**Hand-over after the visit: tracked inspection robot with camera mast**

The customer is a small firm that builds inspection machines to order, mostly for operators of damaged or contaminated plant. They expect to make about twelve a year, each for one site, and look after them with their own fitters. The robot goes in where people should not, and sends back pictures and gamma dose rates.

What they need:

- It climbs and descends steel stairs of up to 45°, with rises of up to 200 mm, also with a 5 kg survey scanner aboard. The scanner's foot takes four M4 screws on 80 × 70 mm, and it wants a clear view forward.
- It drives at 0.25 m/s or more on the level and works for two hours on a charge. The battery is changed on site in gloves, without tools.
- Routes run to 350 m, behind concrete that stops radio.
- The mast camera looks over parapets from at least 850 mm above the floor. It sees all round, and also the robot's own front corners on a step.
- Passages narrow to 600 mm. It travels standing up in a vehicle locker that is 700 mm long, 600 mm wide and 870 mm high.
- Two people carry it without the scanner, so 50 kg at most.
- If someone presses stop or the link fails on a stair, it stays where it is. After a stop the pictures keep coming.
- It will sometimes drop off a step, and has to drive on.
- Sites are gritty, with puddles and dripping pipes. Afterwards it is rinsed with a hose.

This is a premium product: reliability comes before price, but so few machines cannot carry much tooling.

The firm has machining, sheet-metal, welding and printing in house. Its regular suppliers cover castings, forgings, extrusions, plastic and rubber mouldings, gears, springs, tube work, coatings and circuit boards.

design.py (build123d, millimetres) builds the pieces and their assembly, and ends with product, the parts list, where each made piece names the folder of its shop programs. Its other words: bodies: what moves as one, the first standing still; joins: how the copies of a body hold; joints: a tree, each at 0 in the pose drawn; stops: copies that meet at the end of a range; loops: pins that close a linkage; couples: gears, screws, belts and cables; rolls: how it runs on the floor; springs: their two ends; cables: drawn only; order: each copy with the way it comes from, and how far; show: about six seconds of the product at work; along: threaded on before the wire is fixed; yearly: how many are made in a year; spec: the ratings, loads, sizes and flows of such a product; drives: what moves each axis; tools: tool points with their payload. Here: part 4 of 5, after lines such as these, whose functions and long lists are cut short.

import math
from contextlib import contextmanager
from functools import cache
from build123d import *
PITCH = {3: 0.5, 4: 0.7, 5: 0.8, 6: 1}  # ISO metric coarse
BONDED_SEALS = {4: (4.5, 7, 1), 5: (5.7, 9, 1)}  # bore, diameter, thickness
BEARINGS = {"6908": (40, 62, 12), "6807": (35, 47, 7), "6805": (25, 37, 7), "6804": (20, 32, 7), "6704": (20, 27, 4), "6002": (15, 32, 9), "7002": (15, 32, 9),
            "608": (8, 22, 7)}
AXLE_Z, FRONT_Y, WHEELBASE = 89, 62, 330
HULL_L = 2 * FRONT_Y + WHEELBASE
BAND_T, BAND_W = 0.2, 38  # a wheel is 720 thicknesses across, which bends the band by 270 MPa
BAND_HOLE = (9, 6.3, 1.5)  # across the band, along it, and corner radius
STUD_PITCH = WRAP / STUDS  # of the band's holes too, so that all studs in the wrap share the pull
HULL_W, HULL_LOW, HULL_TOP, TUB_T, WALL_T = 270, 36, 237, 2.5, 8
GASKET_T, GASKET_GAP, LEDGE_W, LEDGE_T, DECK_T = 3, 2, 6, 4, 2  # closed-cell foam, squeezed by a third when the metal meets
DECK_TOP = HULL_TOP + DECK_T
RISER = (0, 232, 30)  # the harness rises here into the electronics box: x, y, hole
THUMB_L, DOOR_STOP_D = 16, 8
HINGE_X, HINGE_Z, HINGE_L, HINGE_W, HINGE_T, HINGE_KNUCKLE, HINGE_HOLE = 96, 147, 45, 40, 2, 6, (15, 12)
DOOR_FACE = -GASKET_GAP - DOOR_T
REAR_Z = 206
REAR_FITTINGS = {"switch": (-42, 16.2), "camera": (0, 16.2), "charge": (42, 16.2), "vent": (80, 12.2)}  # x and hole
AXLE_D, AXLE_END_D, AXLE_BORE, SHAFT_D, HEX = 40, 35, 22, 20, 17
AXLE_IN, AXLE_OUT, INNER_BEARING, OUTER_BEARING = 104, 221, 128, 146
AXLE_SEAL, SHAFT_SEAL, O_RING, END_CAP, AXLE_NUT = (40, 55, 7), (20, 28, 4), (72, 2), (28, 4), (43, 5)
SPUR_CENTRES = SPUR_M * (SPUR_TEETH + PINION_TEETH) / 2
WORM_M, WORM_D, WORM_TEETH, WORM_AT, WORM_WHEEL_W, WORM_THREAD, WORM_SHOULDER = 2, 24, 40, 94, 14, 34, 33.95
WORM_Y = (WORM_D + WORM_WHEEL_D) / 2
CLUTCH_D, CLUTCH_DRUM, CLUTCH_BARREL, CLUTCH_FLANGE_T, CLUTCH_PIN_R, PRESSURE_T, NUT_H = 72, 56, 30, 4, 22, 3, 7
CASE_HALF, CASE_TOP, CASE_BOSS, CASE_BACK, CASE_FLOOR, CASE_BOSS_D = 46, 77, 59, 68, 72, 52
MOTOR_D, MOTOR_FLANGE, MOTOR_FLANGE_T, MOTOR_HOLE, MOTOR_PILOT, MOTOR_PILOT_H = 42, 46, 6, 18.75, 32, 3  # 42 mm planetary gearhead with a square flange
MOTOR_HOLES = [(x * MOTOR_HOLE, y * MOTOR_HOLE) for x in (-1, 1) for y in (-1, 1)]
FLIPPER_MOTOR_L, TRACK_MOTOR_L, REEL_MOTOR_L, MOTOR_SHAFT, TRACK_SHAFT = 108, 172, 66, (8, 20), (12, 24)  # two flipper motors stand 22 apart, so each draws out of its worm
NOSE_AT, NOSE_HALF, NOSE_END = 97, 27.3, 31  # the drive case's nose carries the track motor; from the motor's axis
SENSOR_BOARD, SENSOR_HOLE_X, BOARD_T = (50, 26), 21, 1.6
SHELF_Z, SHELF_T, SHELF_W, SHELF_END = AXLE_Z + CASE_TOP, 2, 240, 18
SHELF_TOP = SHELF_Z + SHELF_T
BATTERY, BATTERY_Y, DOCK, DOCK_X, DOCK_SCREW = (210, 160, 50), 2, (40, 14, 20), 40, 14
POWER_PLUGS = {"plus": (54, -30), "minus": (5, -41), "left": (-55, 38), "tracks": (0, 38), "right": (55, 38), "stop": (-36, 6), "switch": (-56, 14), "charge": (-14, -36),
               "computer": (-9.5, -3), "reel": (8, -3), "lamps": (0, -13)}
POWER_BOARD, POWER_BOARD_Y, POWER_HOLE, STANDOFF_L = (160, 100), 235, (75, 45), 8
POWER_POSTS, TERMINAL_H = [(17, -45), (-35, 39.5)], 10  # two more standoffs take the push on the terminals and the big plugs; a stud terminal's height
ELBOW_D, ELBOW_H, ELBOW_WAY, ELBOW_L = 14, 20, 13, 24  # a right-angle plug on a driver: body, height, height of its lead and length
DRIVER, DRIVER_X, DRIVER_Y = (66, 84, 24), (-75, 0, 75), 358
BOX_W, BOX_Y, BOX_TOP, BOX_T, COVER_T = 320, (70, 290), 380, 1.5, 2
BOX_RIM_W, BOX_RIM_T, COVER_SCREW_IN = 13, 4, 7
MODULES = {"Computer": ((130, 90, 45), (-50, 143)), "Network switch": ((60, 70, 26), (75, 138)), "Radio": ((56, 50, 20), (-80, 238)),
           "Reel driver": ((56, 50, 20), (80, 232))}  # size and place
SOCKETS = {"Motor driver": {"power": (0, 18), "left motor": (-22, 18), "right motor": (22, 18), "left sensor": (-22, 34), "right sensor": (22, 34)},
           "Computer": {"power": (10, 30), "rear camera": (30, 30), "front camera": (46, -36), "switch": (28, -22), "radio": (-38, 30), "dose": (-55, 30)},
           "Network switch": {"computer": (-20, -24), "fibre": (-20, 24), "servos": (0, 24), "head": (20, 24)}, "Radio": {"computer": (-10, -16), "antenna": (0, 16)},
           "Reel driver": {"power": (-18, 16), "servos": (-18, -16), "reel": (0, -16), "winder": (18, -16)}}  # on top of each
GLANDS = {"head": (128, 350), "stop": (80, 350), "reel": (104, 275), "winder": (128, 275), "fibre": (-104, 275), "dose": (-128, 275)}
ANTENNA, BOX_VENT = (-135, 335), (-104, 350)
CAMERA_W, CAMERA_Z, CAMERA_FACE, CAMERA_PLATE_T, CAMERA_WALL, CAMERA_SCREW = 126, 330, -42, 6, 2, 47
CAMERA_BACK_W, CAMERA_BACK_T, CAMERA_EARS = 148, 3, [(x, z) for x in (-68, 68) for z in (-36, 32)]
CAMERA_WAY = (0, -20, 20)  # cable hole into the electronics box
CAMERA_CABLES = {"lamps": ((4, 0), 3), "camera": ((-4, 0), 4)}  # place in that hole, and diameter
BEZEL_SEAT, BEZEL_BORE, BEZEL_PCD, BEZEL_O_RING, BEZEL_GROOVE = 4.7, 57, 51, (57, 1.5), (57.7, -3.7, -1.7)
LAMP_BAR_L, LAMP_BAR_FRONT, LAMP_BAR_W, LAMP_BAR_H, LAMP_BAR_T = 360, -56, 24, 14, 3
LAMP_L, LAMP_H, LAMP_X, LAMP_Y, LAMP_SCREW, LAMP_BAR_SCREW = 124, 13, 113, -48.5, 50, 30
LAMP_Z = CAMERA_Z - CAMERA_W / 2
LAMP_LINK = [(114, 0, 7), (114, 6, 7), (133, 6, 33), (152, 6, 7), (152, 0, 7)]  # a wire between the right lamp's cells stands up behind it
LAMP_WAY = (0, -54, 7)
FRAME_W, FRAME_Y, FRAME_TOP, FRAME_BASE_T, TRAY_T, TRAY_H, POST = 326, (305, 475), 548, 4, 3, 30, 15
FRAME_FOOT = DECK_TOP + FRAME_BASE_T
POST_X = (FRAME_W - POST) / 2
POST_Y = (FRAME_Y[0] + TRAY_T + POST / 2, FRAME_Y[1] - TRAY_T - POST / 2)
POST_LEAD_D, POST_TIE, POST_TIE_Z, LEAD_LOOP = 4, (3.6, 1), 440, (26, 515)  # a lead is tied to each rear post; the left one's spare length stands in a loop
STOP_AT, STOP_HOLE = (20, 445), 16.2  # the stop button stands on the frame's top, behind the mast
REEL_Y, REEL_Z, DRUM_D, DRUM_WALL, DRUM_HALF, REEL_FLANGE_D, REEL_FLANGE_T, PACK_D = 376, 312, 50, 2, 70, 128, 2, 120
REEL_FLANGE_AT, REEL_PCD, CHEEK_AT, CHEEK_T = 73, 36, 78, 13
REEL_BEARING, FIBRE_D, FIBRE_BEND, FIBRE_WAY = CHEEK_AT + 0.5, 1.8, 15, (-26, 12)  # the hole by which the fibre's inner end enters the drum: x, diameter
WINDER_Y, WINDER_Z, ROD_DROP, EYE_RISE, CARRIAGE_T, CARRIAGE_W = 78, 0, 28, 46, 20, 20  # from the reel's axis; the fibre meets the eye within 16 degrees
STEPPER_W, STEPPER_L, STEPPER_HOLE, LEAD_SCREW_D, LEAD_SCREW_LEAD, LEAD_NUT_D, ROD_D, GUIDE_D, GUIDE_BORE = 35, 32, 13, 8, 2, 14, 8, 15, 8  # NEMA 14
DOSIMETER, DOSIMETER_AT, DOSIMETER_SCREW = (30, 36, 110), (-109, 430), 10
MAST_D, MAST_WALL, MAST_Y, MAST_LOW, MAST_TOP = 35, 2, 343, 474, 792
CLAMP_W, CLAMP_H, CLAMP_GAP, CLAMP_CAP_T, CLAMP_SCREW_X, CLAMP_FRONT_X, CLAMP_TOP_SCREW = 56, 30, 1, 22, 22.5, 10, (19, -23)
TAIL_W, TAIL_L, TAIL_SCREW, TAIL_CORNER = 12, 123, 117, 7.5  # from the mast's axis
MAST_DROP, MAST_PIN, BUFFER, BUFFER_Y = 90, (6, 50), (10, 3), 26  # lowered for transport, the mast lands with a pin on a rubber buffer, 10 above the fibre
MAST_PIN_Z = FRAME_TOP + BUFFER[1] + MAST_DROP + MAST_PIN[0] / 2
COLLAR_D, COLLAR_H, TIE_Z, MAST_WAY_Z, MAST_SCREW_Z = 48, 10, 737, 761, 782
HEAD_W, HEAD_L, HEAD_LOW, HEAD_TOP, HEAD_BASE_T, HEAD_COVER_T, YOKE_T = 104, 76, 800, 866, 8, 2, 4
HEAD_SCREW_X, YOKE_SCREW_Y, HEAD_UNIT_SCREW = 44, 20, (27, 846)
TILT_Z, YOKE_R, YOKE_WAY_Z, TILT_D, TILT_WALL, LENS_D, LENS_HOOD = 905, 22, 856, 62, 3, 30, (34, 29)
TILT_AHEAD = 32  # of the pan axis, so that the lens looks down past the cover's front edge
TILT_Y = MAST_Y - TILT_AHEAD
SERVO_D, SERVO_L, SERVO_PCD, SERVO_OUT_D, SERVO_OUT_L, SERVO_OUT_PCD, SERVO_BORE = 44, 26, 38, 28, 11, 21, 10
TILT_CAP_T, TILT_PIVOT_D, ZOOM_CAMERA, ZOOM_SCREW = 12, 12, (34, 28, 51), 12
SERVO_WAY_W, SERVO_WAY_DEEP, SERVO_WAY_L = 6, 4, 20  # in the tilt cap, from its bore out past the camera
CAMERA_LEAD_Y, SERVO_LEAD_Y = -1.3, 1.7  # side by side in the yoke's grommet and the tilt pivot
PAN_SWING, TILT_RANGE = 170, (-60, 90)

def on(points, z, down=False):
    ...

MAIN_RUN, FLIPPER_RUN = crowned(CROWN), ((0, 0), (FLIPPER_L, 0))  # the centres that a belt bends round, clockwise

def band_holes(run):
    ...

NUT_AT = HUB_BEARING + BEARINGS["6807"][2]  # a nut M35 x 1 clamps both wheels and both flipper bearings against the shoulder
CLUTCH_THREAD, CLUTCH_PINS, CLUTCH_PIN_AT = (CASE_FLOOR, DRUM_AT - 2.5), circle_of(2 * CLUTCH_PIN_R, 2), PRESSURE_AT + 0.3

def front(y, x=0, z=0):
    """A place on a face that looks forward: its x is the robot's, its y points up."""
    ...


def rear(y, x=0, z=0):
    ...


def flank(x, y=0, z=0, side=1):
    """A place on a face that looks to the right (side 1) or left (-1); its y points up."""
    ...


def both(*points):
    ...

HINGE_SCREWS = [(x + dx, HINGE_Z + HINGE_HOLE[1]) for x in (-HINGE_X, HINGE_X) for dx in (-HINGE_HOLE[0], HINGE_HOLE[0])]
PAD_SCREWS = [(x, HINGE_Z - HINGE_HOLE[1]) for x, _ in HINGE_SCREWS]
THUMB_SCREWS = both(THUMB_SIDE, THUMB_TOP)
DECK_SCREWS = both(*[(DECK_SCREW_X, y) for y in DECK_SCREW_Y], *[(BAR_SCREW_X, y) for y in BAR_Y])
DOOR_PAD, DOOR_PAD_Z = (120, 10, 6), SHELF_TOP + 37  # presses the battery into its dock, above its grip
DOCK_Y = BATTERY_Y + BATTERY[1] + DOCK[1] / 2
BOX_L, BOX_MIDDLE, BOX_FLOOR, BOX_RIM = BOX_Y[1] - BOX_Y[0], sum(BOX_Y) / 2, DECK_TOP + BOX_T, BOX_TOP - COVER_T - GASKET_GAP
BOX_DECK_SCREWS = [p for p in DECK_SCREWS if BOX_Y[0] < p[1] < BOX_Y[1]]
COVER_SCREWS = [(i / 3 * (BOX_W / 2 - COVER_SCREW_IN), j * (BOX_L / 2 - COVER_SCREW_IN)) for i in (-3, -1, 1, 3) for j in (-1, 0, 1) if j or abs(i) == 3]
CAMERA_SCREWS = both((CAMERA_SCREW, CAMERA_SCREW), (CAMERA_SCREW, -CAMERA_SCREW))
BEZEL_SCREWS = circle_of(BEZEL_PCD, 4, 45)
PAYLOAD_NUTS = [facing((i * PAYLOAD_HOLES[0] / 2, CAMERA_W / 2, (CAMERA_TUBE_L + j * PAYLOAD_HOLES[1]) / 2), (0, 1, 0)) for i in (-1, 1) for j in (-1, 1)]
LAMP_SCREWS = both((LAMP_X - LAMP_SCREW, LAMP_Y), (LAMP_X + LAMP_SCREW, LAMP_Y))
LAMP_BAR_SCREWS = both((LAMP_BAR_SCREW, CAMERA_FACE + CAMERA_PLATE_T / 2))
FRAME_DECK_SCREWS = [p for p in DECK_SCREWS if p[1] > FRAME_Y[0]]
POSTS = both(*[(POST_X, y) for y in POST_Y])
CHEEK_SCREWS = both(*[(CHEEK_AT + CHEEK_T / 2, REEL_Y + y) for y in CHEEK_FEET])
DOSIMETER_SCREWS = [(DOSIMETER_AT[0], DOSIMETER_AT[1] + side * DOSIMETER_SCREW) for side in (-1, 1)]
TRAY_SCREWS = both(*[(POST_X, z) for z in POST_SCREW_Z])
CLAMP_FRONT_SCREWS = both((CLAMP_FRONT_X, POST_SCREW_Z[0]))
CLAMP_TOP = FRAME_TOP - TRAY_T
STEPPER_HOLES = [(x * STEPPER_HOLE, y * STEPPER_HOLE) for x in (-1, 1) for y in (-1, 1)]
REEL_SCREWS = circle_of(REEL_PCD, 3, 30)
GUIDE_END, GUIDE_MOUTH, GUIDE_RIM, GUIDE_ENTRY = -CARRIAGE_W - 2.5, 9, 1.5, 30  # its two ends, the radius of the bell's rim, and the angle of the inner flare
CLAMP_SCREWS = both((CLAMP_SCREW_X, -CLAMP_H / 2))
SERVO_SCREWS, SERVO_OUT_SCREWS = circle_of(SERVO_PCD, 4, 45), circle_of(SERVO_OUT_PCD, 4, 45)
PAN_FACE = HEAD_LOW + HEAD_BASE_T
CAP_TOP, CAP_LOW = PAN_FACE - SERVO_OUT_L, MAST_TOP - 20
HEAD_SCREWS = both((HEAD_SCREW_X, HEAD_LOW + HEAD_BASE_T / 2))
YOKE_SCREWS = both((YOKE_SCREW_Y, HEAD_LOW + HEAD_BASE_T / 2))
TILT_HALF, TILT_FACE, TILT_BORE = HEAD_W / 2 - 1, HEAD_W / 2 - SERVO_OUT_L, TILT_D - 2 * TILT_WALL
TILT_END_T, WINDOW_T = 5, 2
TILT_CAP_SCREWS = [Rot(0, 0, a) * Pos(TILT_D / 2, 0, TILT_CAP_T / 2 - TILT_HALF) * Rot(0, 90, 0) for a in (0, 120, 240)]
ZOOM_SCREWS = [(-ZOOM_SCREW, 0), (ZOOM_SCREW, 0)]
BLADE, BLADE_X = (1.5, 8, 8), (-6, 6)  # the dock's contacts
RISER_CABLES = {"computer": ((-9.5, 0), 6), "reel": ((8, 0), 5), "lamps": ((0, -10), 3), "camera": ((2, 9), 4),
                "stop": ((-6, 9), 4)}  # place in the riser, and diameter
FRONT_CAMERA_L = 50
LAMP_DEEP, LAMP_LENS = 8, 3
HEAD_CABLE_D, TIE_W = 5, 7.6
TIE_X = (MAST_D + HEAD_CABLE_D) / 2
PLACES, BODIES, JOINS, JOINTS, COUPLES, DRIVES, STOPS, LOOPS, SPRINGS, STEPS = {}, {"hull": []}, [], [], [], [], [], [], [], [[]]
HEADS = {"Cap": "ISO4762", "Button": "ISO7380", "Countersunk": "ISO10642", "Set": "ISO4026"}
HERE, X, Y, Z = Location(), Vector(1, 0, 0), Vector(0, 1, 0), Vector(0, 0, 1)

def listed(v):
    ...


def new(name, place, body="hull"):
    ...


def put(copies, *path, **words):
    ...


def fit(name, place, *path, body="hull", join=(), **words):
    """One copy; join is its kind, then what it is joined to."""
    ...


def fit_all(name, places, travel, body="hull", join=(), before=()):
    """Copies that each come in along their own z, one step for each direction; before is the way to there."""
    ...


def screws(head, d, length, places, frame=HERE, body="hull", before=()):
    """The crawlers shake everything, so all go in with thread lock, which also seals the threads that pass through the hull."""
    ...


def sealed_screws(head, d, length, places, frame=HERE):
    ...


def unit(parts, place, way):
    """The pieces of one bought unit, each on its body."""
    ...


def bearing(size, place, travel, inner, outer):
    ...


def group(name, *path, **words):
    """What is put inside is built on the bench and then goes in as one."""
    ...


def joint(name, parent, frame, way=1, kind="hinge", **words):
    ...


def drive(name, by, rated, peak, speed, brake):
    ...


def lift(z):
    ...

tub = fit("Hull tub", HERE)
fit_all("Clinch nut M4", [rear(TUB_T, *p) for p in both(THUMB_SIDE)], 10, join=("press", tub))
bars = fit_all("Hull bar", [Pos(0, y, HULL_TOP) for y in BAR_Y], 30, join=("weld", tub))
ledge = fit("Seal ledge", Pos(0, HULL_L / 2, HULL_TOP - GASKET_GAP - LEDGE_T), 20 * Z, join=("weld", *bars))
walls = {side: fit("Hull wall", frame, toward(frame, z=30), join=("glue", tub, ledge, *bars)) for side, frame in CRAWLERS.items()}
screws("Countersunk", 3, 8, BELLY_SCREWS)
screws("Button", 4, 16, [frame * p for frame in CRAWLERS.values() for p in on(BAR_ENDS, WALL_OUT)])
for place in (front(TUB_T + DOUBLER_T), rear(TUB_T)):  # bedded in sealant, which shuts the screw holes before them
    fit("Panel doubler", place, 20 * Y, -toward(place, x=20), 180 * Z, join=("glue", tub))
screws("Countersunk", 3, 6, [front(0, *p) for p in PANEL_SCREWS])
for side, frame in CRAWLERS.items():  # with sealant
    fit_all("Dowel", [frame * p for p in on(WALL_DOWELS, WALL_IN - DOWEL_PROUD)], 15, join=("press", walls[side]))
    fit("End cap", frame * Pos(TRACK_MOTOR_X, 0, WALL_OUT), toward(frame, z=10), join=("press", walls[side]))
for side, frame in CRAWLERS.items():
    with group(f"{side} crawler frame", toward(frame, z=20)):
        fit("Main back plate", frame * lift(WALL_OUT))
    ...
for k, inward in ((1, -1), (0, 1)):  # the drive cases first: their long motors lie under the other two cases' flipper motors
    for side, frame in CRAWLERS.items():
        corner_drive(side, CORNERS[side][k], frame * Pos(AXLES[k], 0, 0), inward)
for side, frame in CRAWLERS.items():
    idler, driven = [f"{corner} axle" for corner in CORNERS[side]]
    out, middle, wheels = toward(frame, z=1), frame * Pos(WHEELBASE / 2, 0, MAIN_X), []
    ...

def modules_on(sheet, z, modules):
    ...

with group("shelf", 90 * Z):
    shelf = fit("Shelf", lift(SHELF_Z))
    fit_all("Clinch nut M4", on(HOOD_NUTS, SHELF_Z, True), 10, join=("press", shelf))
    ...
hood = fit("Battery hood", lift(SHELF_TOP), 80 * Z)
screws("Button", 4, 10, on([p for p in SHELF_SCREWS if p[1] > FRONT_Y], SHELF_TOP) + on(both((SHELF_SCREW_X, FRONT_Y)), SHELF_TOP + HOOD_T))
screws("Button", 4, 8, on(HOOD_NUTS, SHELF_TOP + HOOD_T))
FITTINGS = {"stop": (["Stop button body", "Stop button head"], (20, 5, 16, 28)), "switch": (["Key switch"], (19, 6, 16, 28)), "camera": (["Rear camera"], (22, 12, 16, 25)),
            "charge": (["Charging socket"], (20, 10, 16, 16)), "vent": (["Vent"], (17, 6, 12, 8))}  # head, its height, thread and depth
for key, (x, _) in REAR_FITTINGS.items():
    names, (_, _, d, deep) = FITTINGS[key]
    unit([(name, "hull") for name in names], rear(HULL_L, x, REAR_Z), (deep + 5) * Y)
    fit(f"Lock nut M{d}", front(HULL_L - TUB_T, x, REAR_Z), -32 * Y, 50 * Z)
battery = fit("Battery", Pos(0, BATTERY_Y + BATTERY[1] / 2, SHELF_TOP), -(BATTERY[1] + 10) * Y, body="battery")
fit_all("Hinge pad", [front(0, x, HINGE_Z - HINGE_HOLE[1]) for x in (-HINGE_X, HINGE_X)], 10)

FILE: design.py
with group("door", -30 * Y):
    door = fit("Battery door", front(-GASKET_GAP), body="door")
    fit_all("Door stop", [rear(-GASKET_GAP, *p) for p in THUMB_SCREWS], 10, "door", ("glue", door))
    fit("Door gasket", front(GASKET_T - GASKET_GAP), 10 * Y, body="door", join=("glue", door))
    pad = fit("Door pad", rear(-GASKET_GAP, 0, DOOR_PAD_Z), 10 * Y, body="door", join=("glue", door))
    for x in (-HINGE_X, HINGE_X):
        leaves = unit([("Hinge fixed leaf", "hull"), ("Hinge moving leaf", "door")], front(DOOR_FACE, x, HINGE_Z), -10 * Y)
    screws("Countersunk", 3, 5, [front(DOOR_FACE - HINGE_T, *p) for p in HINGE_SCREWS], body="door")
screws("Countersunk", 3, 14, [front(DOOR_FACE - HINGE_T, *p) for p in PAD_SCREWS])
THUMB_TURNS, DOOR_SWING, UNDONE = 16, 180, {}
for k, p in enumerate(THUMB_SCREWS, 1):
    fit("Bonded seal M4", front(DOOR_FACE, *p), -20 * Y, body=f"thumb screw {k}")
    fit("Thumb screw", front(DOOR_FACE - BONDED_SEALS[4][2], *p), -20 * Y, body=f"thumb screw {k}")
    joint(f"thumb screw {k}", "hull", front(DOOR_FACE, *p), kind="screw", pitch=PITCH[4], range=[0, 360 * THUMB_TURNS], comes_out=True)
    UNDONE[f"thumb screw {k}"] = 360 * THUMB_TURNS
joint("door", "hull", flank(0, DOOR_FACE - HINGE_KNUCKLE / 2, HINGE_Z), range=[0, DOOR_SWING], after=UNDONE, holds_by="hand")
joint("battery", "hull", front(BATTERY_Y, 0, SHELF_TOP), kind="slide", range=[0, BATTERY[1] + 10], after={**UNDONE, "door": DOOR_SWING}, comes_out=True)

# ================================================================ 6. deck, electronics box, front camera and lamps
fit("Deck gasket", Pos(0, HULL_L / 2, HULL_TOP - GASKET_GAP), 20 * Z, join=("glue", ledge))
fit("Deck", lift(HULL_TOP), 20 * Z)
screws("Button", 4, 10, on([p for p in DECK_SCREWS if p[1] < BOX_Y[0]], DECK_TOP))
with group("electronics box", 30 * Z):
    box = fit("Box base", HERE)
    fit_all("Clinch nut M4", [rear(BOX_Y[0] + BOX_T, x, CAMERA_Z + z) for x, z in CAMERA_EARS], 40, join=("press", box), before=[100 * Z])
    sides = fit_all("Box side", [flank(side * (BOX_W / 2 - BOX_T), BOX_MIDDLE, BOX_FLOOR, side) for side in (-1, 1)], 20, join=("weld", box))
    fit("Box rim", Pos(0, BOX_MIDDLE, BOX_RIM - BOX_RIM_T), 20 * Z, join=("weld", box, *sides))
    modules_on(box, DECK_TOP, [(name, *module) for name, module in MODULES.items()])
    fit_all("Cable gland", [rear(BOX_Y[1], *p) for p in GLANDS.values()], 15)
    fit("Antenna", rear(BOX_Y[1], *ANTENNA), 15 * Y)
    fit("Vent", rear(BOX_Y[1], *BOX_VENT), 15 * Y)
    fit_all("Lock nut M12", [front(BOX_Y[1] - BOX_T, *p) for p in (*GLANDS.values(), ANTENNA, BOX_VENT)], 24, before=[130 * Z])
sealed_screws("Cap", 4, 12, on(BOX_DECK_SCREWS, BOX_FLOOR))
fit("Riser grommet", Pos(*RISER[:2], BOX_FLOOR), 20 * Z, join=("snap", box))

CAMERA_BACK, CAMERA_FRONT = front(BOX_Y[0] - GASKET_GAP, 0, CAMERA_Z), front(CAMERA_FACE, 0, CAMERA_Z)
CAMERA_TUBE = CAMERA_BACK * lift(CAMERA_BACK_T)
with group("front camera", -30 * Y):
    back_plate = fit("Camera back plate", CAMERA_BACK)
    with group("camera tube", -20 * Y):
        camera_tube = fit("Camera tube", CAMERA_TUBE, join=("weld", back_plate))
        fit_all("Clinch nut M4", [CAMERA_TUBE * p * on([(0, 0)], -CAMERA_WALL, True)[0] for p in PAYLOAD_NUTS], 10, join=("press", camera_tube))
    sealed_screws("Button", 4, 6, PAYLOAD_NUTS, CAMERA_TUBE)  # they shut the holes while no scanner is carried
    fit_all("Camera post", [CAMERA_BACK * p for p in on(CAMERA_SCREWS, CAMERA_BACK_T)], 110)
    screws("Countersunk", 4, 10, on(CAMERA_SCREWS, 0, True), CAMERA_BACK)
    with group("camera face", -60 * Y):
        face_plate = fit("Camera front plate", CAMERA_FRONT * lift(-CAMERA_PLATE_T))
        fit("Camera gasket", CAMERA_FRONT * lift(-CAMERA_PLATE_T - GASKET_T), 10 * Y, join=("glue", face_plate))
        grommet = fit("Lamp grommet", CAMERA_FRONT * Pos(*LAMP_WAY[:2]), -10 * Y, join=("snap", face_plate))
        with group("bezel", -15 * Y):
            bezel = fit("Bezel", CAMERA_FRONT)
            fit("Bezel O-ring", CAMERA_FRONT * lift(sum(BEZEL_GROOVE[1:]) / 2), 10 * Y)
            fit("Dome", CAMERA_FRONT * lift(0.5), -15 * Y, join=("glue", bezel))
        fit("Front camera", CAMERA_FRONT * lift(-CAMERA_PLATE_T), 30 * Y)
        screws("Cap", 3, 8, on(BEZEL_SCREWS, -CAMERA_PLATE_T - 3, True), CAMERA_FRONT)
    sealed_screws("Button", 4, 16, on(CAMERA_SCREWS, 0), CAMERA_FRONT)
    fit_all("Cover stop", [CAMERA_BACK * p for p in on(CAMERA_EARS, 0, True)], 10, join=("glue", back_plate))
    fit("Camera back gasket", CAMERA_BACK * lift(-GASKET_T), 10 * Y, join=("glue", back_plate))
    with group("lamps", -25 * Y):
        bar = fit("Lamp bar", lift(LAMP_Z))
        for x in (-LAMP_X, LAMP_X):
            JOINS.append([*unit([("Lamp body", "hull"), ("Lamp lens", "hull")], Pos(x, LAMP_Y, LAMP_Z), 20 * Z), "glue"])  # by the lamp's maker
        screws("Cap", 3, 8, on(LAMP_SCREWS, LAMP_Z - LAMP_BAR_T, True))
    screws("Cap", 3, 8, on(LAMP_BAR_SCREWS, LAMP_Z - LAMP_BAR_T, True))
sealed_screws("Button", 4, 12, on(CAMERA_EARS, CAMERA_BACK_T), CAMERA_BACK)
fit("Camera grommet", rear(BOX_Y[0] + BOX_T, CAMERA_WAY[0], CAMERA_Z + CAMERA_WAY[1]) * Rot(0, 0, 180), 15 * Y, join=("snap", back_plate))
SPLITTER, SPLITTER_TAIL, SPLITTER_Z = (9, 22), (4, 16), CAMERA_Z + LAMP_WAY[1]
fit("Lamp splitter", flank(0, LAMP_Y, SPLITTER_Z), -20 * Y, join=("press", grommet))
COVER = Pos(0, BOX_MIDDLE, BOX_TOP - COVER_T)
with group("box cover", 30 * Z):
    cover = fit("Box cover", COVER)
    fit_all("Cover stop", [COVER * p for p in on(COVER_SCREWS, 0, True)], 10, join=("glue", cover))
    fit("Cover gasket", COVER * lift(-GASKET_T), -10 * Z, join=("glue", cover))
screws("Button", 4, 10, on(COVER_SCREWS, COVER_T), COVER)

# ================================================================ 7. frame and reel
REEL, WINDER = flank(0, REEL_Y, REEL_Z), flank(0, REEL_Y + WINDER_Y, REEL_Z + WINDER_Z)
CHEEK_OUT, WINDER_RUN, TETHER_PLUG = CHEEK_AT + CHEEK_T, CHEEK_AT - CARRIAGE_T / 2, (14, 45)
REEL_ENDS = [REEL, REEL * Rot(0, 180, 0)]
with group("reel frame", 30 * Y, 30 * Z):
    fit("Frame base", lift(DECK_TOP))
    with group("spool", 150 * Z):
        drum = fit("Reel drum", REEL, body="reel")
        fit_all("Reel hub", REEL_ENDS, 15, "reel", ("glue", drum))
        fit_all("Reel flange", [end * lift(REEL_FLANGE_AT) for end in REEL_ENDS], 20, "reel")
        screws("Button", 3, 8, [end * p for end in REEL_ENDS for p in on(REEL_SCREWS, REEL_FLANGE_AT + REEL_FLANGE_T)], body="reel")
        fit("Fibre pack", REEL * lift(-REEL_FLANGE_AT), body="reel", in_place="wound")
    cheeks = [fit("Reel cheek", REEL * lift(z), way * 15 * X, 110 * Z) for z, way in ((CHEEK_AT, 1), (-CHEEK_OUT, -1))]
    screws("Countersunk", 4, 12, on(CHEEK_SCREWS, DECK_TOP, True))
    for end, hub in zip(REEL_ENDS, ("Reel hub-1", "Reel hub-2")):
        JOINS.append([bearing("6002", end * lift(REEL_BEARING), 20, "reel", "hull")[0], hub, "press"])
    with group("carriage", 40 * Y):
        carriage = fit("Winder carriage", WINDER, body="winder")
        nut = fit("Lead nut", WINDER * lift(-CARRIAGE_T / 2), 25 * X, body="winder", join=("press", carriage))
        fit("Fibre guide", WINDER * flank(CARRIAGE_W / 2, EYE_RISE), 25 * Y, body="winder", join=("press", carriage))
    fit("Guide rod", WINDER * Pos(0, -ROD_DROP, -CHEEK_OUT), 190 * X, join=("press", *cheeks))
    JOINS.append([bearing("608", WINDER * lift(-CHEEK_OUT), -15, "lead screw", "hull")[1], cheeks[1], "press"])
    STEPPER = WINDER * lift(CHEEK_OUT) * Rot(0, 180, 0)
    fit("Dosimeter", Pos(*DOSIMETER_AT, FRAME_FOOT), 120 * Z)
    screws("Countersunk", 4, 10, on(DOSIMETER_SCREWS, DECK_TOP, True))
    stepper = put([new("Winder motor", STEPPER), new("Lead screw", STEPPER * lift(-20), "lead screw")], 190 * X)
    screws("Cap", 3, 40, on(STEPPER_HOLES, -STEPPER_L, True), STEPPER)
    posts = fit_all("Frame post", on(POSTS, FRAME_FOOT), 10)
    screws("Cap", 6, 16, on(POSTS, DECK_TOP, True))
screws("Cap", 4, 12, on(FRAME_DECK_SCREWS, FRAME_FOOT))
REEL_UNITS = [end * lift(CHEEK_OUT) * Rot(180, 0, 0) for end in REEL_ENDS]
reel_motor = put([new("Reel motor", REEL_UNITS[0] * Rot(0, 0, -90)), new("Reel motor shaft", REEL_UNITS[0], "reel")], 30 * X)
unit([("Rotary joint", "hull"), ("Rotary joint shaft", "reel")], REEL_UNITS[1], -30 * X)
screws("Cap", 4, 16, [u * p for u in REEL_UNITS for p in on(MOTOR_HOLES, -MOTOR_FLANGE_T, True)])
TETHER_Y = REEL_Y + WINDER_Y + CARRIAGE_W / 2 + GUIDE_MOUTH + 1
fit("Tether plug", rear(TETHER_Y + TETHER_PLUG[1] / 2, 0, REEL_Z + EYE_RISE), 20 * Y, body="winder")
joint("reel", "hull", REEL)
joint("winder", "hull", WINDER, kind="slide", range=[-WINDER_RUN, WINDER_RUN])
joint("lead screw", "hull", WINDER)
COUPLES.append({"follows": "lead screw", "drive": "winder", "ratio": -360 / LEAD_SCREW_LEAD, "between": [stepper[1], nut], "unit": True})
STOPS += [{"joint": "winder", "at": way * WINDER_RUN, "between": [carriage, cheek]} for way, cheek in zip((1, -1), cheeks)]
drive("reel", reel_motor, 0.5, 1, 1500, False)
drive("winder", stepper, 60, 100, 15, False)

# ================================================================ 8. mast and head
MAST = Pos(0, MAST_Y, 0)
with group("frame top", 50 * Z):
    frame_top = fit("Frame top", HERE)
    unit([(name, "hull") for name in FITTINGS["stop"][0]], Pos(*STOP_AT, FRAME_TOP), 35 * Z)
    fit_all("Lock nut M16", on([STOP_AT], CLAMP_TOP, True), 32)
    fit("Mast buffer", MAST * on([(0, BUFFER_Y)], FRAME_TOP, True)[0], 10 * Z, join=("glue", frame_top))
    clamp = fit("Mast clamp", MAST * lift(CLAMP_TOP), -40 * Z)
    screws("Button", 5, 12, on(both(CLAMP_TOP_SCREW), FRAME_TOP), MAST)
    screws("Button", 4, 12, [front(FRAME_Y[0], *p) for p in CLAMP_FRONT_SCREWS])
screws("Button", 4, 12, [face(y, *p) for face, y in zip((front, rear), FRAME_Y) for p in TRAY_SCREWS])

PAN, TILT = MAST * lift(PAN_FACE) * Rot(180, 0, 0), flank(0, TILT_Y, TILT_Z)
YOKES = [flank(side * HEAD_W / 2, MAST_Y, 0, side) for side in (1, -1)]
HEAD_UNIT = (70, 24, 10)
with group("mast", 90 * Z):
    fit("Head base", MAST, body="pan")
    pan_servo = unit([("Servo case", "pan"), ("Servo output", "hull")], PAN, 30 * Z)
    slip_ring = unit([("Slip ring", "hull"), ("Slip ring rotor", "pan")], MAST * lift(CAP_TOP), 45 * Z)
    JOINS += [[part, seat, "glue"] for part, seat in zip(slip_ring, pan_servo[::-1])]
    screws("Button", 3, 12, on(SERVO_SCREWS, HEAD_LOW, True), MAST, "pan")
    cap = fit("Mast cap", MAST, -20 * Z)
    fit("Mast bush", MAST * lift(CAP_LOW), -30 * Z, join=("press", cap))
    screws("Cap", 3, 30, on(SERVO_OUT_SCREWS, CAP_LOW, True), MAST)
    with group("head cover", 75 * Z):
        fit("Head cover", MAST, body="pan")
        fit("Head controller", rear(MAST_Y - HEAD_L / 2 + HEAD_COVER_T, 0, HEAD_UNIT_SCREW[1]), 10 * Y, -70 * Z, body="pan")
        screws("Button", 3, 8, [front(-HEAD_L / 2, *p) for p in both(HEAD_UNIT_SCREW)], MAST, "pan")
    screws("Button", 3, 8, [face(y, *p) for face, y in ((front, -HEAD_L / 2), (rear, HEAD_L / 2)) for p in HEAD_SCREWS], MAST, "pan")
    with group("tilt drum", 40 * X):
        drum = fit("Tilt drum", TILT, body="tilt")
        fit("Window", TILT * flank(WINDOW_T + 0.5 - LENS_HOOD[1], side=-1), -15 * Y, body="tilt", join=("glue", drum))
        tilt_servo = unit([("Servo case", "tilt"), ("Servo output", "pan")], TILT * lift(TILT_FACE), -110 * X)
        screws("Cap", 3, 10, on(SERVO_SCREWS, TILT_FACE + TILT_END_T), TILT, "tilt")
        with group("zoom camera", -70 * X):
            fit("Tilt cap", TILT, body="tilt")
            fit("Zoom camera", TILT * lift(TILT_CAP_T - TILT_HALF), 10 * X, body="tilt")
            screws("Countersunk", 3, 16, on(ZOOM_SCREWS, -TILT_HALF, True), TILT, "tilt")
        screws("Button", 3, 10, TILT_CAP_SCREWS, TILT, "tilt")
        fit("Yoke drive plate", YOKES[0], 10 * X, body="pan")
        screws("Cap", 3, 10, on(SERVO_OUT_SCREWS, HEAD_W / 2 + YOKE_T), TILT, "pan")
    with group("yoke pivot", -15 * X):
        plate = fit("Yoke pivot plate", YOKES[1], body="pan")
        fit("Tilt bush", YOKES[1] * Pos(TILT_AHEAD, TILT_Z, 0), 10 * X, body="pan", join=("press", plate))
        fit("Yoke grommet", YOKES[1] * Pos(0, YOKE_WAY_Z, YOKE_T), -10 * X, body="pan", join=("snap", plate))
    screws("Button", 4, 12, [yoke * p for yoke in YOKES for p in on(YOKE_SCREWS, YOKE_T)], body="pan")
    mast = fit("Mast", MAST, -35 * Z)
    screws("Button", 4, 10, [front(-MAST_D / 2, 0, MAST_SCREW_Z), rear(MAST_D / 2, 0, MAST_SCREW_Z)], MAST)
    fit("Mast grommet", MAST * lift(MAST_WAY_Z), 10 * X, join=("snap", mast))
    fit("Mast stop pin", MAST * rear(0.3 - MAST_D / 2, 0, MAST_PIN_Z), 60 * Y, join=("press", mast))
    fit("Mast plug", MAST * lift(MAST_LOW), -20 * Z, join=("press", mast))
# With clamp and collar undone the mast slides down to its buffer for transport; it is listed as set
JOINS += [[mast, clamp, "clamp"], [mast, fit("Mast clamp cap", MAST * lift(CLAMP_TOP), -35 * Z, 150 * Y), "clamp"]]
screws("Cap", 5, 30, [rear(CLAMP_CAP_T, x, CLAMP_TOP + z) for x, z in CLAMP_SCREWS], MAST, before=[-40 * Z, 120 * Y])
screws("Button", 5, 12, on([(0, TAIL_SCREW)], FRAME_TOP), MAST)
fit("Mast collar", MAST * lift(CLAMP_TOP - CLAMP_H - COLLAR_H), -50 * Z, 150 * Y, join=("clamp", mast))
fit("Cable tie", MAST * lift(TIE_Z), join=("tie", mast), in_place="tied")

for (x, y), post in zip(POSTS, posts):
    if y == POST_Y[1]:
        fit("Post tie", Pos(x, y, POST_TIE_Z), join=("tie", post), in_place="tied")
joint("pan", "hull", PAN, -1, range=[-PAN_SWING, PAN_SWING])
joint("tilt", "pan", TILT, -1, range=list(TILT_RANGE))
drive("pan", pan_servo[::-1], 1, 3, 60, False)
drive("tilt", tilt_servo[::-1], 1, 3, 60, False)


# ================================================================ harness
def cable(d, *corners_, finish="black rubber", body="hull", bend=0):
    """Straight runs from corner to corner, with bends of a little over three diameters at least; a corner may end in the name of its body."""
    points, bodies = [Vector(c[:3]) for c in corners_], [c[3] if len(c) > 3 else body for c in corners_]
    ways = [(b - a).normalized() for a, b in zip(points, points[1:])]
    through = [(bodies[0], points[0], ways[0])]
    for point, on_body, before, after in zip(points[1:], bodies[1:], ways, ways[1:]):
        cut = max(bend, 3.2 * d) * math.tan(math.radians(before.get_angle(after)) / 2)
        through += [(on_body, point - before * cut, before), (on_body, point + after * cut, after)]
    through.append((bodies[-1], points[-1], ways[-1]))
    return {"d": d, "finish": finish, "through": [[b, listed(p), listed(w)] for b, p, w in through]}


def over(point, z):
    return (*point[:2], z)


def arch(d, start, end, z, **words):
    """Up from one socket, across, and down into the other."""
    return cable(d, start, over(start, z), over(end, z), end, **words)


def board_plug(name, height=0):
    x, y = POWER_PLUGS[name]
    return x, POWER_BOARD_Y + y, SHELF_Z + STANDOFF_L + BOARD_T + height


def driver_socket(k, name, side=0):
    x, y = SOCKETS["Motor driver"][{-1: "left ", 0: "", 1: "right "}[side] + name]
    return DRIVER_X[k] + x, DRIVER_Y + y, SHELF_Z + STANDOFF_L + DRIVER[2]


def elbow(k, name, side=0):
    """Where the lead leaves a driver's right-angle plug."""
    x, y, z = driver_socket(k, name, side)
    return x, y - ELBOW_L, z + ELBOW_WAY


def riser(name):
    return [a + b for a, b in zip(RISER, RISER_CABLES[name][0])]


def socket(module, name):
    (size, place), (x, y) = MODULES[module], SOCKETS[module][name]
    return place[0] + x, place[1] + y, DECK_TOP + STANDOFF_L + size[2]


def rear_fitting(name):
    return REAR_FITTINGS[name][0], HULL_L - FITTINGS[name][1][3], REAR_Z


def through_gland(name):
    x, z = GLANDS[name]
    return (x, BOX_Y[1] - 25, z), (x, BOX_Y[1] + 45, z)


SOCKET_UP, SOCKET_BACK, LEADS_Z, UNDER_DECK = MOTOR_D / 2 + 5, 8, elbow(0, "power")[2], 227
WINDOW_Y, REAR_WINDOW_Y, UNDER_SHELF = 294, 423, 150  # where the leads come up through the shelf
CABLES = [arch(5.5, (DOCK_X + x, DOCK_Y, SHELF_TOP + DOCK[2]), board_plug(pole, TERMINAL_H), 212, finish=f"{colour} rubber")
          for x, pole, colour in zip(BLADE_X, ("minus", "plus"), ("black", "red"))]
for k, (name, side, d) in enumerate((("left", -1, 6), ("tracks", 0, 8), ("right", 1, 6))):
    start, end = board_plug(name), elbow(k, "power")
    CABLES.append(cable(d, start, over(start, UNDER_DECK), (end[0], 310, UNDER_DECK), (end[0], 342, LEADS_Z), end, finish="red rubber"))
    if side:
        reach, sensor_x = CASE_HALF + FLIPPER_MOTOR_L - SOCKET_BACK, side * (CASE_BOSS - BOARD_T)
        for y, way, passes in ((FRONT_Y + reach, side, ((110, 255), (110, 290))), (FRONT_Y + WHEELBASE - reach, -side, ((WORM_AT, 275),))):
            start, end = (side * WORM_AT, y, AXLE_Z + WORM_Y + SOCKET_UP), elbow(k, "motor", way)
            CABLES.append(cable(6, start, over(start, LEADS_Z), *[(side * px, py, LEADS_Z) for px, py in passes], (end[0], 322, LEADS_Z), end))
        front_socket, rear_socket = driver_socket(k, "sensor", -side), driver_socket(k, "sensor", side)
        CABLES.append(cable(3, (sensor_x, FRONT_Y, AXLE_Z), (side * 35, FRONT_Y, AXLE_Z), (side * 35, FRONT_Y, UNDER_SHELF), (side * 45, WINDOW_Y, UNDER_SHELF),
                            (side * 45, WINDOW_Y, UNDER_DECK), over(front_socket, UNDER_DECK), front_socket, finish="grey rubber"))
        CABLES.append(cable(3, (sensor_x, FRONT_Y + WHEELBASE, AXLE_Z), (side * 22, FRONT_Y + WHEELBASE, AXLE_Z), (side * 22, REAR_WINDOW_Y, 125),
                            (side * 22, REAR_WINDOW_Y, UNDER_DECK), over(rear_socket, UNDER_DECK), rear_socket, finish="grey rubber"))
        start = (-side * (TRACK_MOTOR_L - NOSE_AT - SOCKET_BACK), HULL_L / 2 + side * (WHEELBASE / 2 - SPUR_CENTRES), AXLE_Z + SOCKET_UP)
        (low, high), end = (130, 148) if side > 0 else (140, 140), elbow(1, "motor", -side)
        CABLES.append(cable(6, start, over(start, low), (end[0], WINDOW_Y, high), (end[0], WINDOW_Y, LEADS_Z), end))
for name, x, passes in (("switch", -37.5, ()), ("charge", 37.5, ((20, 228, REAR_Z),))):
    start, end = rear_fitting(name), board_plug(name)
    CABLES.append(cable(4, start, (start[0], 415, REAR_Z), (x, 395, REAR_Z), (x, 262, REAR_Z), *passes, over(end, REAR_Z), end))

lamp_way, camera_way = [(CAMERA_WAY[0] + x, BOX_Y[0], CAMERA_Z + CAMERA_WAY[1]) for (x, _), _ in CAMERA_CABLES.values()]
CABLES += [
    arch(6, board_plug("computer"), socket("Computer", "power"), 322, finish="red rubber"),
    arch(5, board_plug("reel"), socket("Reel driver", "power"), 295, finish="red rubber"),
    cable(4, rear_fitting("camera"), (0, 418, REAR_Z), (11, 395, REAR_Z), (11, 262, REAR_Z), over(riser("camera"), REAR_Z), over(riser("camera"), 335),
          over(socket("Computer", "rear camera"), 335), socket("Computer", "rear camera")),
    cable(3, board_plug("lamps"), over(board_plug("lamps"), lamp_way[2]), (lamp_way[0], 170, lamp_way[2]), (lamp_way[0], 50, lamp_way[2]), (0, -10, SPLITTER_Z),
          (0, LAMP_Y + SPLITTER_TAIL[1], SPLITTER_Z)),
    *[cable(2, (side * SPLITTER[1] / 2, LAMP_Y + dy, SPLITTER_Z), (side * (LAMP_X - LAMP_L / 2), LAMP_Y + dy, LAMP_Z + z), finish="white rubber")
      for side, dy, z in ((-1, -1.1, 9), (-1, 1.1, 9), (1, -1.1, 4), (1, 1.1, 11))],
    cable(1.5, *[(x, LAMP_Y + LAMP_DEEP / 2 + back, LAMP_Z + z) for x, back, z in LAMP_LINK]),
    cable(4, (0, CAMERA_FACE + CAMERA_PLATE_T + FRONT_CAMERA_L, CAMERA_Z), (0, 28, CAMERA_Z), (camera_way[0], 52, camera_way[2]),
          over(socket("Computer", "front camera"), camera_way[2]), socket("Computer", "front camera")),
    arch(5, socket("Computer", "switch"), socket("Network switch", "computer"), 330, finish="blue rubber"),
    arch(5, socket("Computer", "radio"), socket("Radio", "computer"), 315, finish="blue rubber"),
    arch(3, socket("Reel driver", "servos"), socket("Network switch", "servos"), 290, finish="red rubber"),
    cable(3, socket("Radio", "antenna"), over(socket("Radio", "antenna"), ANTENNA[1]), (ANTENNA[0], 262, ANTENNA[1]), (ANTENNA[0], BOX_Y[1] - 10, ANTENNA[1])),
]
(x, y, z), outside = through_gland("reel")
start, end = socket("Reel driver", "reel"), (CHEEK_OUT + REEL_MOTOR_L - SOCKET_BACK, REEL_Y, REEL_Z + SOCKET_UP)
CABLES.append(cable(5, start, over(start, 300), (x, 243, 300), (x, y + 3, z), outside, over(outside, 365), over(end, 365), end))
(x, y, z), outside = through_gland("winder")
start, end = socket("Reel driver", "winder"), (CHEEK_OUT + STEPPER_L / 2, REEL_Y + WINDER_Y, REEL_Z - STEPPER_W / 2)
CABLES.append(cable(5, start, over(start, 290), (x, 232, 290), (x, y, z), (x, 400, z), over(end, z), end))
(x, y, z), outside = through_gland("fibre")
start, end = socket("Network switch", "fibre"), (-CHEEK_OUT - 32, REEL_Y, REEL_Z)
CABLES.append(cable(3, start, over(start, 348), (x, 225, 348), (x, 245, z), outside, (-145, outside[1], 300), (-145, *end[1:]), end, finish="yellow rubber", bend=FIBRE_BEND))
(x, y, z), outside = through_gland("dose")
start, end, post = socket("Computer", "dose"), over(DOSIMETER_AT, FRAME_FOOT + DOSIMETER[2]), (-POST_X, POST_Y[1] - (POST + POST_LEAD_D) / 2)
loop = (post[0] + LEAD_LOOP[0], post[1])
CABLES.append(cable(POST_LEAD_D, start, over(start, 312), (x, 210, 312), (x, 245, z), outside, (post[0], 400, z), over(post, z), over(post, LEAD_LOOP[1]), over(loop, LEAD_LOOP[1]),
                    over(loop, POST_TIE_Z), over(end, 380), end))
(x, y, z), outside = through_gland("stop")
start, end, post = board_plug("stop"), (STOP_AT[0] + STOP_HOLE / 2, STOP_AT[1], FRAME_TOP - 22), (POST_X, post[1])
CABLES.append(cable(POST_LEAD_D, start, over(start, 214), over(riser("stop"), 214), over(riser("stop"), z), (x, riser("stop")[1], z), (x, 325, z), (x + 20, 365, 392), over(post, 392),
                    over(post, POST_TIE_Z + 10), (130, *end[1:]), end))
(x, y, z), outside = through_gland("head")
start, end = socket("Network switch", "head"), (0, MAST_Y - HEAD_L / 2 + HEAD_COVER_T + HEAD_UNIT[2], 856)
TILT_LOOP, SERVO_BACK = -HEAD_W / 2 - YOKE_T - 12, PAN_FACE + SERVO_L
SERVO_WAY_X = TILT_CAP_T - TILT_HALF - 1.5


def tilt_lead(d, socket_x, aside, *inside):
    """From the head controller through the yoke's grommet and round into the tilt pivot; inside are its corners in the drum, as x and height over the axis."""
    loop = [(socket_x, end[1], YOKE_WAY_Z), (socket_x, MAST_Y + aside, YOKE_WAY_Z), (TILT_LOOP, MAST_Y + aside, YOKE_WAY_Z), (TILT_LOOP, TILT_Y + aside, TILT_Z)]
    return cable(d, *loop, *[(x, TILT_Y + aside, TILT_Z + up, "tilt") for x, up in inside], body="pan")


CABLES += [
    cable(HEAD_CABLE_D, start, over(start, z), (x, 230, z), (x, MAST_Y, z), (x, MAST_Y, 500), (95, MAST_Y, 562), (42, MAST_Y, 578), (29, MAST_Y, 620), (37, MAST_Y, 698),
          (TIE_X, MAST_Y, 727),
          (TIE_X, MAST_Y, TIE_Z + 5), (TIE_X + 3, MAST_Y, MAST_WAY_Z - 3), (0, MAST_Y, MAST_WAY_Z + 10), (0, MAST_Y, CAP_TOP)),
    cable(HEAD_CABLE_D, (0, MAST_Y, SERVO_BACK), (0, MAST_Y, end[2]), end, body="pan"),
    cable(3, (-32, end[1], 846), (-32, MAST_Y - 14, 846), (-12, MAST_Y - 12, 846), (-12, MAST_Y - 12, SERVO_BACK), body="pan"),
    tilt_lead(3, -30, CAMERA_LEAD_Y, (TILT_CAP_T - TILT_HALF, 0)),
    tilt_lead(2, -24, SERVO_LEAD_Y, (SERVO_WAY_X, 0), (SERVO_WAY_X, SERVO_WAY_L), (TILT_FACE - SERVO_L, SERVO_WAY_L)),
    cable(FIBRE_D, (MOTOR_SHAFT[1] - CHEEK_OUT, REEL_Y, REEL_Z), (FIBRE_WAY[0] - 32, REEL_Y, REEL_Z), (FIBRE_WAY[0] + 4, REEL_Y, REEL_Z + DRUM_D / 2 + 2), finish="yellow rubber",
          body="reel", bend=FIBRE_BEND),
    cable(FIBRE_D, (0, REEL_Y + 12, REEL_Z + PACK_D / 2 - 1), (0, REEL_Y + WINDER_Y - 8, REEL_Z + EYE_RISE), (0, TETHER_Y, REEL_Z + EYE_RISE), finish="yellow rubber",
          body="winder", bend=FIBRE_BEND),
]


# ================================================================ pieces
def made(material, finish, *names):
    return {name: {"folder": name.lower().replace(" ", "_"), "material": material, "finish": finish} for name in names}


def bought(name, material, finish, grams, threads=None, **words):
    return {"bought": name, "material": material, "finish": finish, "grams": grams, **({"threads": threads} if threads else {}), **words}


def tap(d, pitch, start, end, points=((0, 0),)):
    return [{"male": False, "d": d, "pitch": pitch, "from": listed((*p, start)), "to": listed((*p, end))} for p in points]


def male(d, pitch, end):
    return [{**tap(d, pitch, 0, end)[0], "male": True}]


WHITE, BLACK, BLUE, BRIGHT, DARK_STEEL = "white paint", "black paint", "#8aa6d6 paint", "aluminium", "blackened steel"
TRACK_MOTOR = "brushless planetary gear motor 42 mm, 24 V 150 W 4200 rpm, 50:1, 15 N m, with spring brake 0.4 N m and encoder"
FLIPPER_MOTOR = "brushless planetary gear motor 42 mm, 24 V 90 W 4200 rpm, 25:1, 5 N m, 7.5 N m peak, with spring brake 0.1 N m and encoder"
REEL_MOTOR = "brushless planetary gear motor 42 mm, 24 V 20 W 3000 rpm, 10:1, 0.5 N m, with encoder, shaft seal and sealed plug, IP65"
WINDER_MOTOR = "lead screw stepper motor NEMA 14, 24 V 0.8 A, Tr8 x 2, 182 long, with knurled nut and encoder, sealed on a plain journal, IP65"
SERVO = "hollow strain wave servo actuator 44 mm, 24 V 5 W, 100:1, 1 N m, with absolute encoder"
SLIP_RING = "capsule slip ring 9.9 mm, 8 ways, 48 V 1 A, for Ethernet"
ROTARY_JOINT = "fibre optic rotary joint, single mode, flange 46, sealed, IP65"
STOP_BUTTON = "sealed emergency stop button with 16 mm bush and 30 mm mushroom, 2 NC"
HINGE = "butt hinge 45 x 40 x 2, stainless, 2 screws a leaf"
LAMP = "LED lamp bar 24 V 4 W (10 to 30 V), 124 long, cool white, sealed"
BAND = f"endless perforated steel belt {BAND_W} x {BAND_T}, full hard, seam laser-welded and rolled, punched holes {BAND_HOLE[0]} x {BAND_HOLE[1]} at {STUD_PITCH:.2f}"
THIN_BEARINGS = {"6908": (45, 65), "6807": (10, 17), "6704": (2, 4), "7002": (11, 19)}  # grams of the inner and the outer ring
WET_BEARINGS = ("6807", "6805", "6002", "608")

PIECES = {
    **made("aluminium 5052-H32", WHITE, "Hull tub"),
    **made("aluminium 6061-T6", WHITE, "Hull wall", "Hull bar", "Seal ledge"),
    **made("aluminium 6061-T6", BRIGHT, "Panel doubler", "Hinge pad", "Spacer", "Rail post", "Spring seat", "Tension cam", "Axle housing", "Bearing spacer", "Drive case", "Gear case", "Worm cap", "Pivot ring",
           "Tip fork", "Tip sleeve", "Belt guard", "End washer", "Camera post", "Reel drum", "Reel hub", "Mast cap", "Yoke drive plate", "Yoke pivot plate"),
    **made("aluminium 5052-H32", BRIGHT, "Shelf", "Battery hood"),
    **made("aluminium 7075-T6", "hard anodised aluminium", "Hollow axle", "Flipper hub", "Flipper shaft", "Clutch hub", "Drive wheel"),
    **made("aluminium 6061-T6", "hard anodised aluminium", "Tip wheel", "Tip axle", "Tip guide"),
    **made("aluminium 6061-T6", BLUE, "Main back plate", "Main side plate", "Flipper inner plate", "Flipper inner plate mirrored", "Flipper outer plate"),
    **made("aluminium 6061-T6", BLACK, "Battery door", "Deck", "Camera back plate", "Camera tube", "Camera front plate", "Lamp bar", "Frame base", "Frame post", "Reel flange",
           "Mast", "Head base", "Box rim"),
    **made("aluminium 6061-T6", "black anodised aluminium", "Bezel", "Reel cheek", "Mast clamp", "Mast clamp cap", "Tilt cap"),
    **made("aluminium 5052-H32", BLACK, "Box base", "Box side", "Box cover", "Frame top", "Head cover"),
    **made("stainless steel 304", "bright steel", "Pressure plate", "Rail spring"),
    **made("spring steel", "zinc steel", "Tip spring"),
    **made("steel C45", DARK_STEEL, "Spur gear", "Pinion"),
    **made("alloy steel 42CrMo4", "bright steel", "Worm"),
    **made("rubber NR", "black rubber", "Main belt", "Flipper belt"),
    **made("foam", "black foam", "Deck gasket", "Door gasket", "Door pad", "Cover gasket", "Camera gasket", "Camera back gasket"),
    **made("felt", "grey felt", "Felt ring"),
    **made("acetal (POM)", "white plastic", "Main rail", "Tension rail", "Flipper rail", "Spring stem", "Winder carriage", "Fibre guide"),
    **made("PA12", "black plastic", "Tilt drum"),
    **made("FR4", "green", "Power board", "Angle sensor board"),
    "Clinch nut M4": {"bought": "CLINCH M4"},
    "Standoff": {"bought": "STANDOFF M3x8"},
    "Dowel": {"bought": "ISO2338 5x12"},
    "Grease plug": {"bought": "ISO4026 M6x8", "material": "stainless steel A2", "finish": "bright steel"},  # with thread sealant
    "Washer": {"bought": "ISO7089 M4", "material": "stainless steel A2", "finish": "bright steel"},
    "Mast buffer": {"bought": "FOOT 10x3"},
    "Mast stop pin": bought("slotted spring pin ISO 8752 6 x 50, heavy duty", "stainless spring steel 301", DARK_STEEL, 7),
    "Main band": bought(f"{BAND}, {band_holes(MAIN_RUN)} holes", "stainless spring steel 301", "bright steel", 64, flexible=True),
    "Flipper band": bought(f"{BAND}, {band_holes(FLIPPER_RUN)} holes", "stainless spring steel 301", "bright steel", 52, flexible=True),
    "Worm wheel": bought("throated worm wheel, module 2, 40 teeth, for a one-start right-hand worm of 24, CuSn12, 14 wide, bored 56", "phosphor bronze", "bronze", 333),
    "End cap": bought("sealing end cap 28 x 4, nbr on steel", "rubber", "black rubber", 3),
    "Driver plug": bought("keyed right-angle power and signal plug, 40 A", "PA6", "black plastic", 6),
    "O-ring": {"bought": "ORING 72x2"},
    "Bezel O-ring": {"bought": "ORING 57x1.5"},
    "Sensor magnet": bought("disc magnet 6 x 3, diametrically magnetised", "NdFeB", "nickel", 0.6),
    "Cable gland": {"bought": "GLAND M12"},
    "Axle seal": bought("rotary shaft seal 40 x 55 x 7, type AS, nbr", "rubber", "black rubber", 18),
    "Shaft seal": bought("rotary shaft seal 20 x 28 x 4, type AS, nbr", "rubber", "black rubber", 3),
    "Key": bought("parallel key DIN 6885-3 B 10 x 6 x 14, stainless", "stainless steel 316", "bright steel", 6.6),
    "Housing circlip": bought("bore circlip DIN 472 62 x 2, groove 65 x 2.15", "spring steel", DARK_STEEL, 11),
    "Gear circlip": bought("shaft circlip DIN 471 40 x 1.75, groove 37.5 x 1.85", "spring steel", DARK_STEEL, 6),
    "Axle nut": bought("slotted ring nut M35x1, 43 x 5, with thread lock", "stainless steel 303", "bright steel", 16, tap(AXLE_END_D, 1, 0, AXLE_NUT[1])),
    "Bonded seal M5": bought("bonded seal M5, 5.7 x 9 x 1, nitrile", "stainless steel 316", "bright steel", 0.2),
    "Bonded seal M4": bought("bonded seal M4, 4.5 x 7 x 1, nitrile, self-centring", "stainless steel 316", "bright steel", 0.1),
    "Door stop": bought("spacer ring 4.5 x 8 x 2", "aluminium", "aluminium", 0.2),
    "Cover stop": bought("spacer ring 4.5 x 8 x 2", "aluminium", "aluminium", 0.2),
    "Disc spring": bought("disc spring DIN 2093 A 63, 63 x 31 x 3.5, 4.9 high, 15000 N", "spring steel 51CrV4", DARK_STEEL, 65),
    "Clutch nut": bought("bearing lock nut KM6 M30x1.5, self-locking", "steel", "bright steel", 40, tap(30, 1.5, 0, NUT_H)),
    "Clutch shim": bought("laminated shim ring 20.5 x 26, stainless, peeled to fit in layers of 0.05", "stainless steel 304", "bright steel", 3.7),
    "Lock nut M16": bought("hex lock nut M16x1, 19 x 3", "brass", "nickel", 3, tap(16, 1, 0, 3)),
    "Lock nut M12": bought("hex lock nut M12x1.5, 15 x 3", "brass", "nickel", 2, tap(12, 1.5, 0, 3)),
    "Track motor": bought(TRACK_MOTOR, "steel and aluminium", "black paint", 1050),
    "Track motor shaft": bought(TRACK_MOTOR, "steel C45", "steel", 32),
    "Flipper motor": bought(FLIPPER_MOTOR, "steel and aluminium", "black paint", 650),
    "Flipper motor shaft": bought(FLIPPER_MOTOR, "steel C45", "steel", 13),
    "Reel motor": bought(REEL_MOTOR, "steel and aluminium", "black paint", 340),
    "Reel motor shaft": bought(REEL_MOTOR, "steel C45", "steel", 13),
    "Rotary joint": bought(ROTARY_JOINT, "aluminium", "aluminium", 60),
    "Rotary joint shaft": bought(ROTARY_JOINT, "stainless steel 304", "steel", 13),
    "Winder motor": bought(WINDER_MOTOR, "laminated steel", "black paint", 170),
    "Lead screw": bought(WINDER_MOTOR, "stainless steel 304", "rolled steel", 65),
    "Lead nut": bought(WINDER_MOTOR, "brass", "brass", 17),
    "Guide rod": bought("ground stainless shaft 8 x 182", "stainless steel 420", "bright steel", 71),
    "Fibre pack": bought("optical fibre cable 1.8 mm, aramid reinforced, 400 m, wound", "TPU", "yellow plastic", 1400, flexible=True),
    "Tether plug": bought("sealed optical fibre plug", "PA6", "black plastic", 12),
    "Servo case": bought(SERVO, "aluminium", "black anodised aluminium", 130, tap(3, PITCH[3], 0, -7, SERVO_SCREWS)),
    "Servo output": bought(SERVO, "steel", "steel", 40, tap(3, PITCH[3], SERVO_OUT_L, SERVO_OUT_L - 8, SERVO_OUT_SCREWS)),
    "Slip ring": bought(SLIP_RING, "PBT-GF30", "black plastic", 3),
    "Slip ring rotor": bought(SLIP_RING, "PBT-GF30", "black plastic", 2),
    "Head controller": bought("pan-tilt controller and video encoder module 12 V 3 W, with 24 V servo outputs, potted", "aluminium", "aluminium", 35,
                              tap(3, PITCH[3], 0, 7.5, both((HEAD_UNIT_SCREW[0], 0)))),
    "Zoom camera": bought("zoom camera 12 V 3 W, 3x, sealed, tolerates 100 Gy", "aluminium", "black paint", 75, tap(3, PITCH[3], 0, 7.5, ZOOM_SCREWS)),
    "Window": bought("glass window 30 x 2", "glass", "clear", 3.5),
    "Tilt bush": bought("flanged plain bush 12 x 14 x 5, flange 20, plastic", "acetal (POM)", "grey plastic", 0.5),
    "Yoke grommet": bought("rubber grommet for a 10 mm hole, 10 x 6, 4 mm panel", "rubber", "black rubber", 0.6),
    "Lamp grommet": bought("rubber grommet for a 7 mm hole, 7 x 3.6, 6 mm panel", "rubber", "black rubber", 0.4),
    "Mast bush": bought("flanged cable bush 8 x 10 x 25, flange 14, plastic", "acetal (POM)", "grey plastic", 1),
    "Mast grommet": bought("rubber grommet for a 16 mm hole, 16 x 13, 2 mm panel", "rubber", "black rubber", 0.6),
    "Camera grommet": bought("sealing rubber grommet for a 20 mm hole, split, for 2 cables, 6.5 mm panel", "rubber", "black rubber", 4),
    "Riser grommet": bought("sealing rubber grommet for a 30 mm hole, split, for 5 cables, 3.5 mm panel", "rubber", "black rubber", 6),
    "Mast plug": bought("ribbed plug for round tube 35 x 2, with drain hole", "TPE", "black plastic", 5),
    "Mast collar": bought("clamping shaft collar 35 x 48 x 10, one piece, with its thumb screw", "aluminium", "aluminium", 28),
    "Post tie": bought("cable tie 3.6 x 100, nylon, 180 N", "PA6", "black plastic", 0.5, flexible=True),
    "Cable tie": bought("cable tie 7.6 x 200, nylon, 540 N", "PA6", "white plastic", 2, flexible=True),
    "Battery": bought("lithium-ion battery pack 25.9 V 18 Ah, 7S6P, 70 A, 100 A peak, with BMS protection, thermistor and fuse", "cells in an ABS case", "grey plastic", 2500),
    "Battery dock": bought("blind-mate battery connector 80 A, keyed", "PBT-GF30", "black plastic", 20, tap(3, PITCH[3], 0, 7.5, both((DOCK_SCREW, 0)))),
    "Motor driver": bought("dual brushless motor driver 24 V, 2 x 15 A, 2 x 30 A peak, CAN, with torque-off input, brake outputs and encoder inputs", "aluminium", "aluminium", 150),
    "Computer": bought("fanless embedded computer 12 V 15 W, CAN, video inputs, recorder and inertial sensor", "aluminium", "aluminium", 480),
    "Network switch": bought("Ethernet switch with fibre port and power injector, 12 V 4 W", "aluminium", "grey paint", 110),
    "Radio": bought("wireless LAN relay 12 V 4 W", "aluminium", "grey paint", 60),
    "Reel driver": bought("brushless and stepper motor driver 24 V 2 x 3 A, CAN", "aluminium", "aluminium", 60),
    "Antenna": bought("whip antenna 2.4 GHz, bulkhead M12", "TPU", "black plastic", 20, male(12, 1.5, -10)),
    "Dosimeter": bought("gamma dose rate probe 12 V 0.5 W, sealed", "aluminium", "black paint", 140, tap(4, PITCH[4], 0, 10, [(0, -DOSIMETER_SCREW), (0, DOSIMETER_SCREW)])),
    "Stop button body": bought(STOP_BUTTON, "PA6", "yellow plastic", 10, male(16, 1, -9.5)),
    "Stop button head": bought(STOP_BUTTON, "PA6", "red plastic", 6),
    "Key switch": bought("key switch 16 mm, 24 V 3 A, sealed", "zinc", "nickel", 22, male(16, 1, -9.5)),
    "Rear camera": bought("bulkhead camera M16, 12 V 1 W, sealed", "aluminium", "black paint", 25, male(16, 1, -9.5)),
    "Charging socket": bought("circular socket M16, 2 pole, 30 V 5 A, with cap", "zinc", "nickel", 16, male(16, 1, -9.5)),
    "Vent": bought("membrane vent plug M12x1.5", "PA6", "grey plastic", 2, male(12, 1.5, -8)),
    "Hinge fixed leaf": bought(HINGE, "stainless steel 304", "bright steel", 18),
    "Hinge moving leaf": bought(HINGE, "stainless steel 304", "bright steel", 14),
    "Thumb screw": bought("knurled thumb screw M4 x 16, with collar, head 16 x 9.5", "stainless steel 303", "bright steel", 9, male(4, PITCH[4], -THUMB_L)),
    "Dome": bought("acrylic dome window 44 x 14, 2 thick, with rim", "acrylic", "clear", 5),
    "Front camera": bought("wide-angle camera 12 V 2 W, flange mount, tolerates 100 Gy", "aluminium", "black paint", 95),
    "Lamp body": bought(LAMP, "aluminium", "aluminium", 28, tap(3, PITCH[3], 0, 7.5, both((LAMP_SCREW, 0)))),
    "Lamp lens": bought(LAMP, "PC", "#dce8ff plastic", 5),
    "Lamp splitter": bought("moulded T splitter, 2 pole, 24 V 2 A", "PVC", "white plastic", 2),
}
PIECES["Hollow axle"]["threads"] = [{**tap(AXLE_END_D, 1, NUT_AT, AXLE_OUT)[0], "male": True}]
PIECES["Clutch hub"]["threads"] = [{**tap(CLUTCH_BARREL, 1.5, *CLUTCH_THREAD)[0], "male": True}]
for size, (bore, d, w) in BEARINGS.items():
    for k, part in enumerate(("inner", "outer")):
        steel = "stainless steel 420" if size in WET_BEARINGS else "bearing steel 100Cr6"
        kind = f"angular contact ball bearing {size} AC" if size.startswith("7") else f"sealed ball bearing {size}-2RS"
        PIECES[f"Bearing {size} {part} ring"] = (bought(f"{kind}, {bore} x {d} x {w}", steel, "bright steel", THIN_BEARINGS[size][k])
                                                 if size in THIN_BEARINGS else {"bought": f"BEARING {size}", "material": steel})
PIECES |= {name: {"bought": f"{HEADS[name.split()[0]]} {name.split()[2].strip(',')}", "material": "stainless steel A2", "finish": "bright steel"}
           for name in PLACES if " screw M" in name}


def copies(name, piece):
    return [place * piece for place in PLACES[name]]
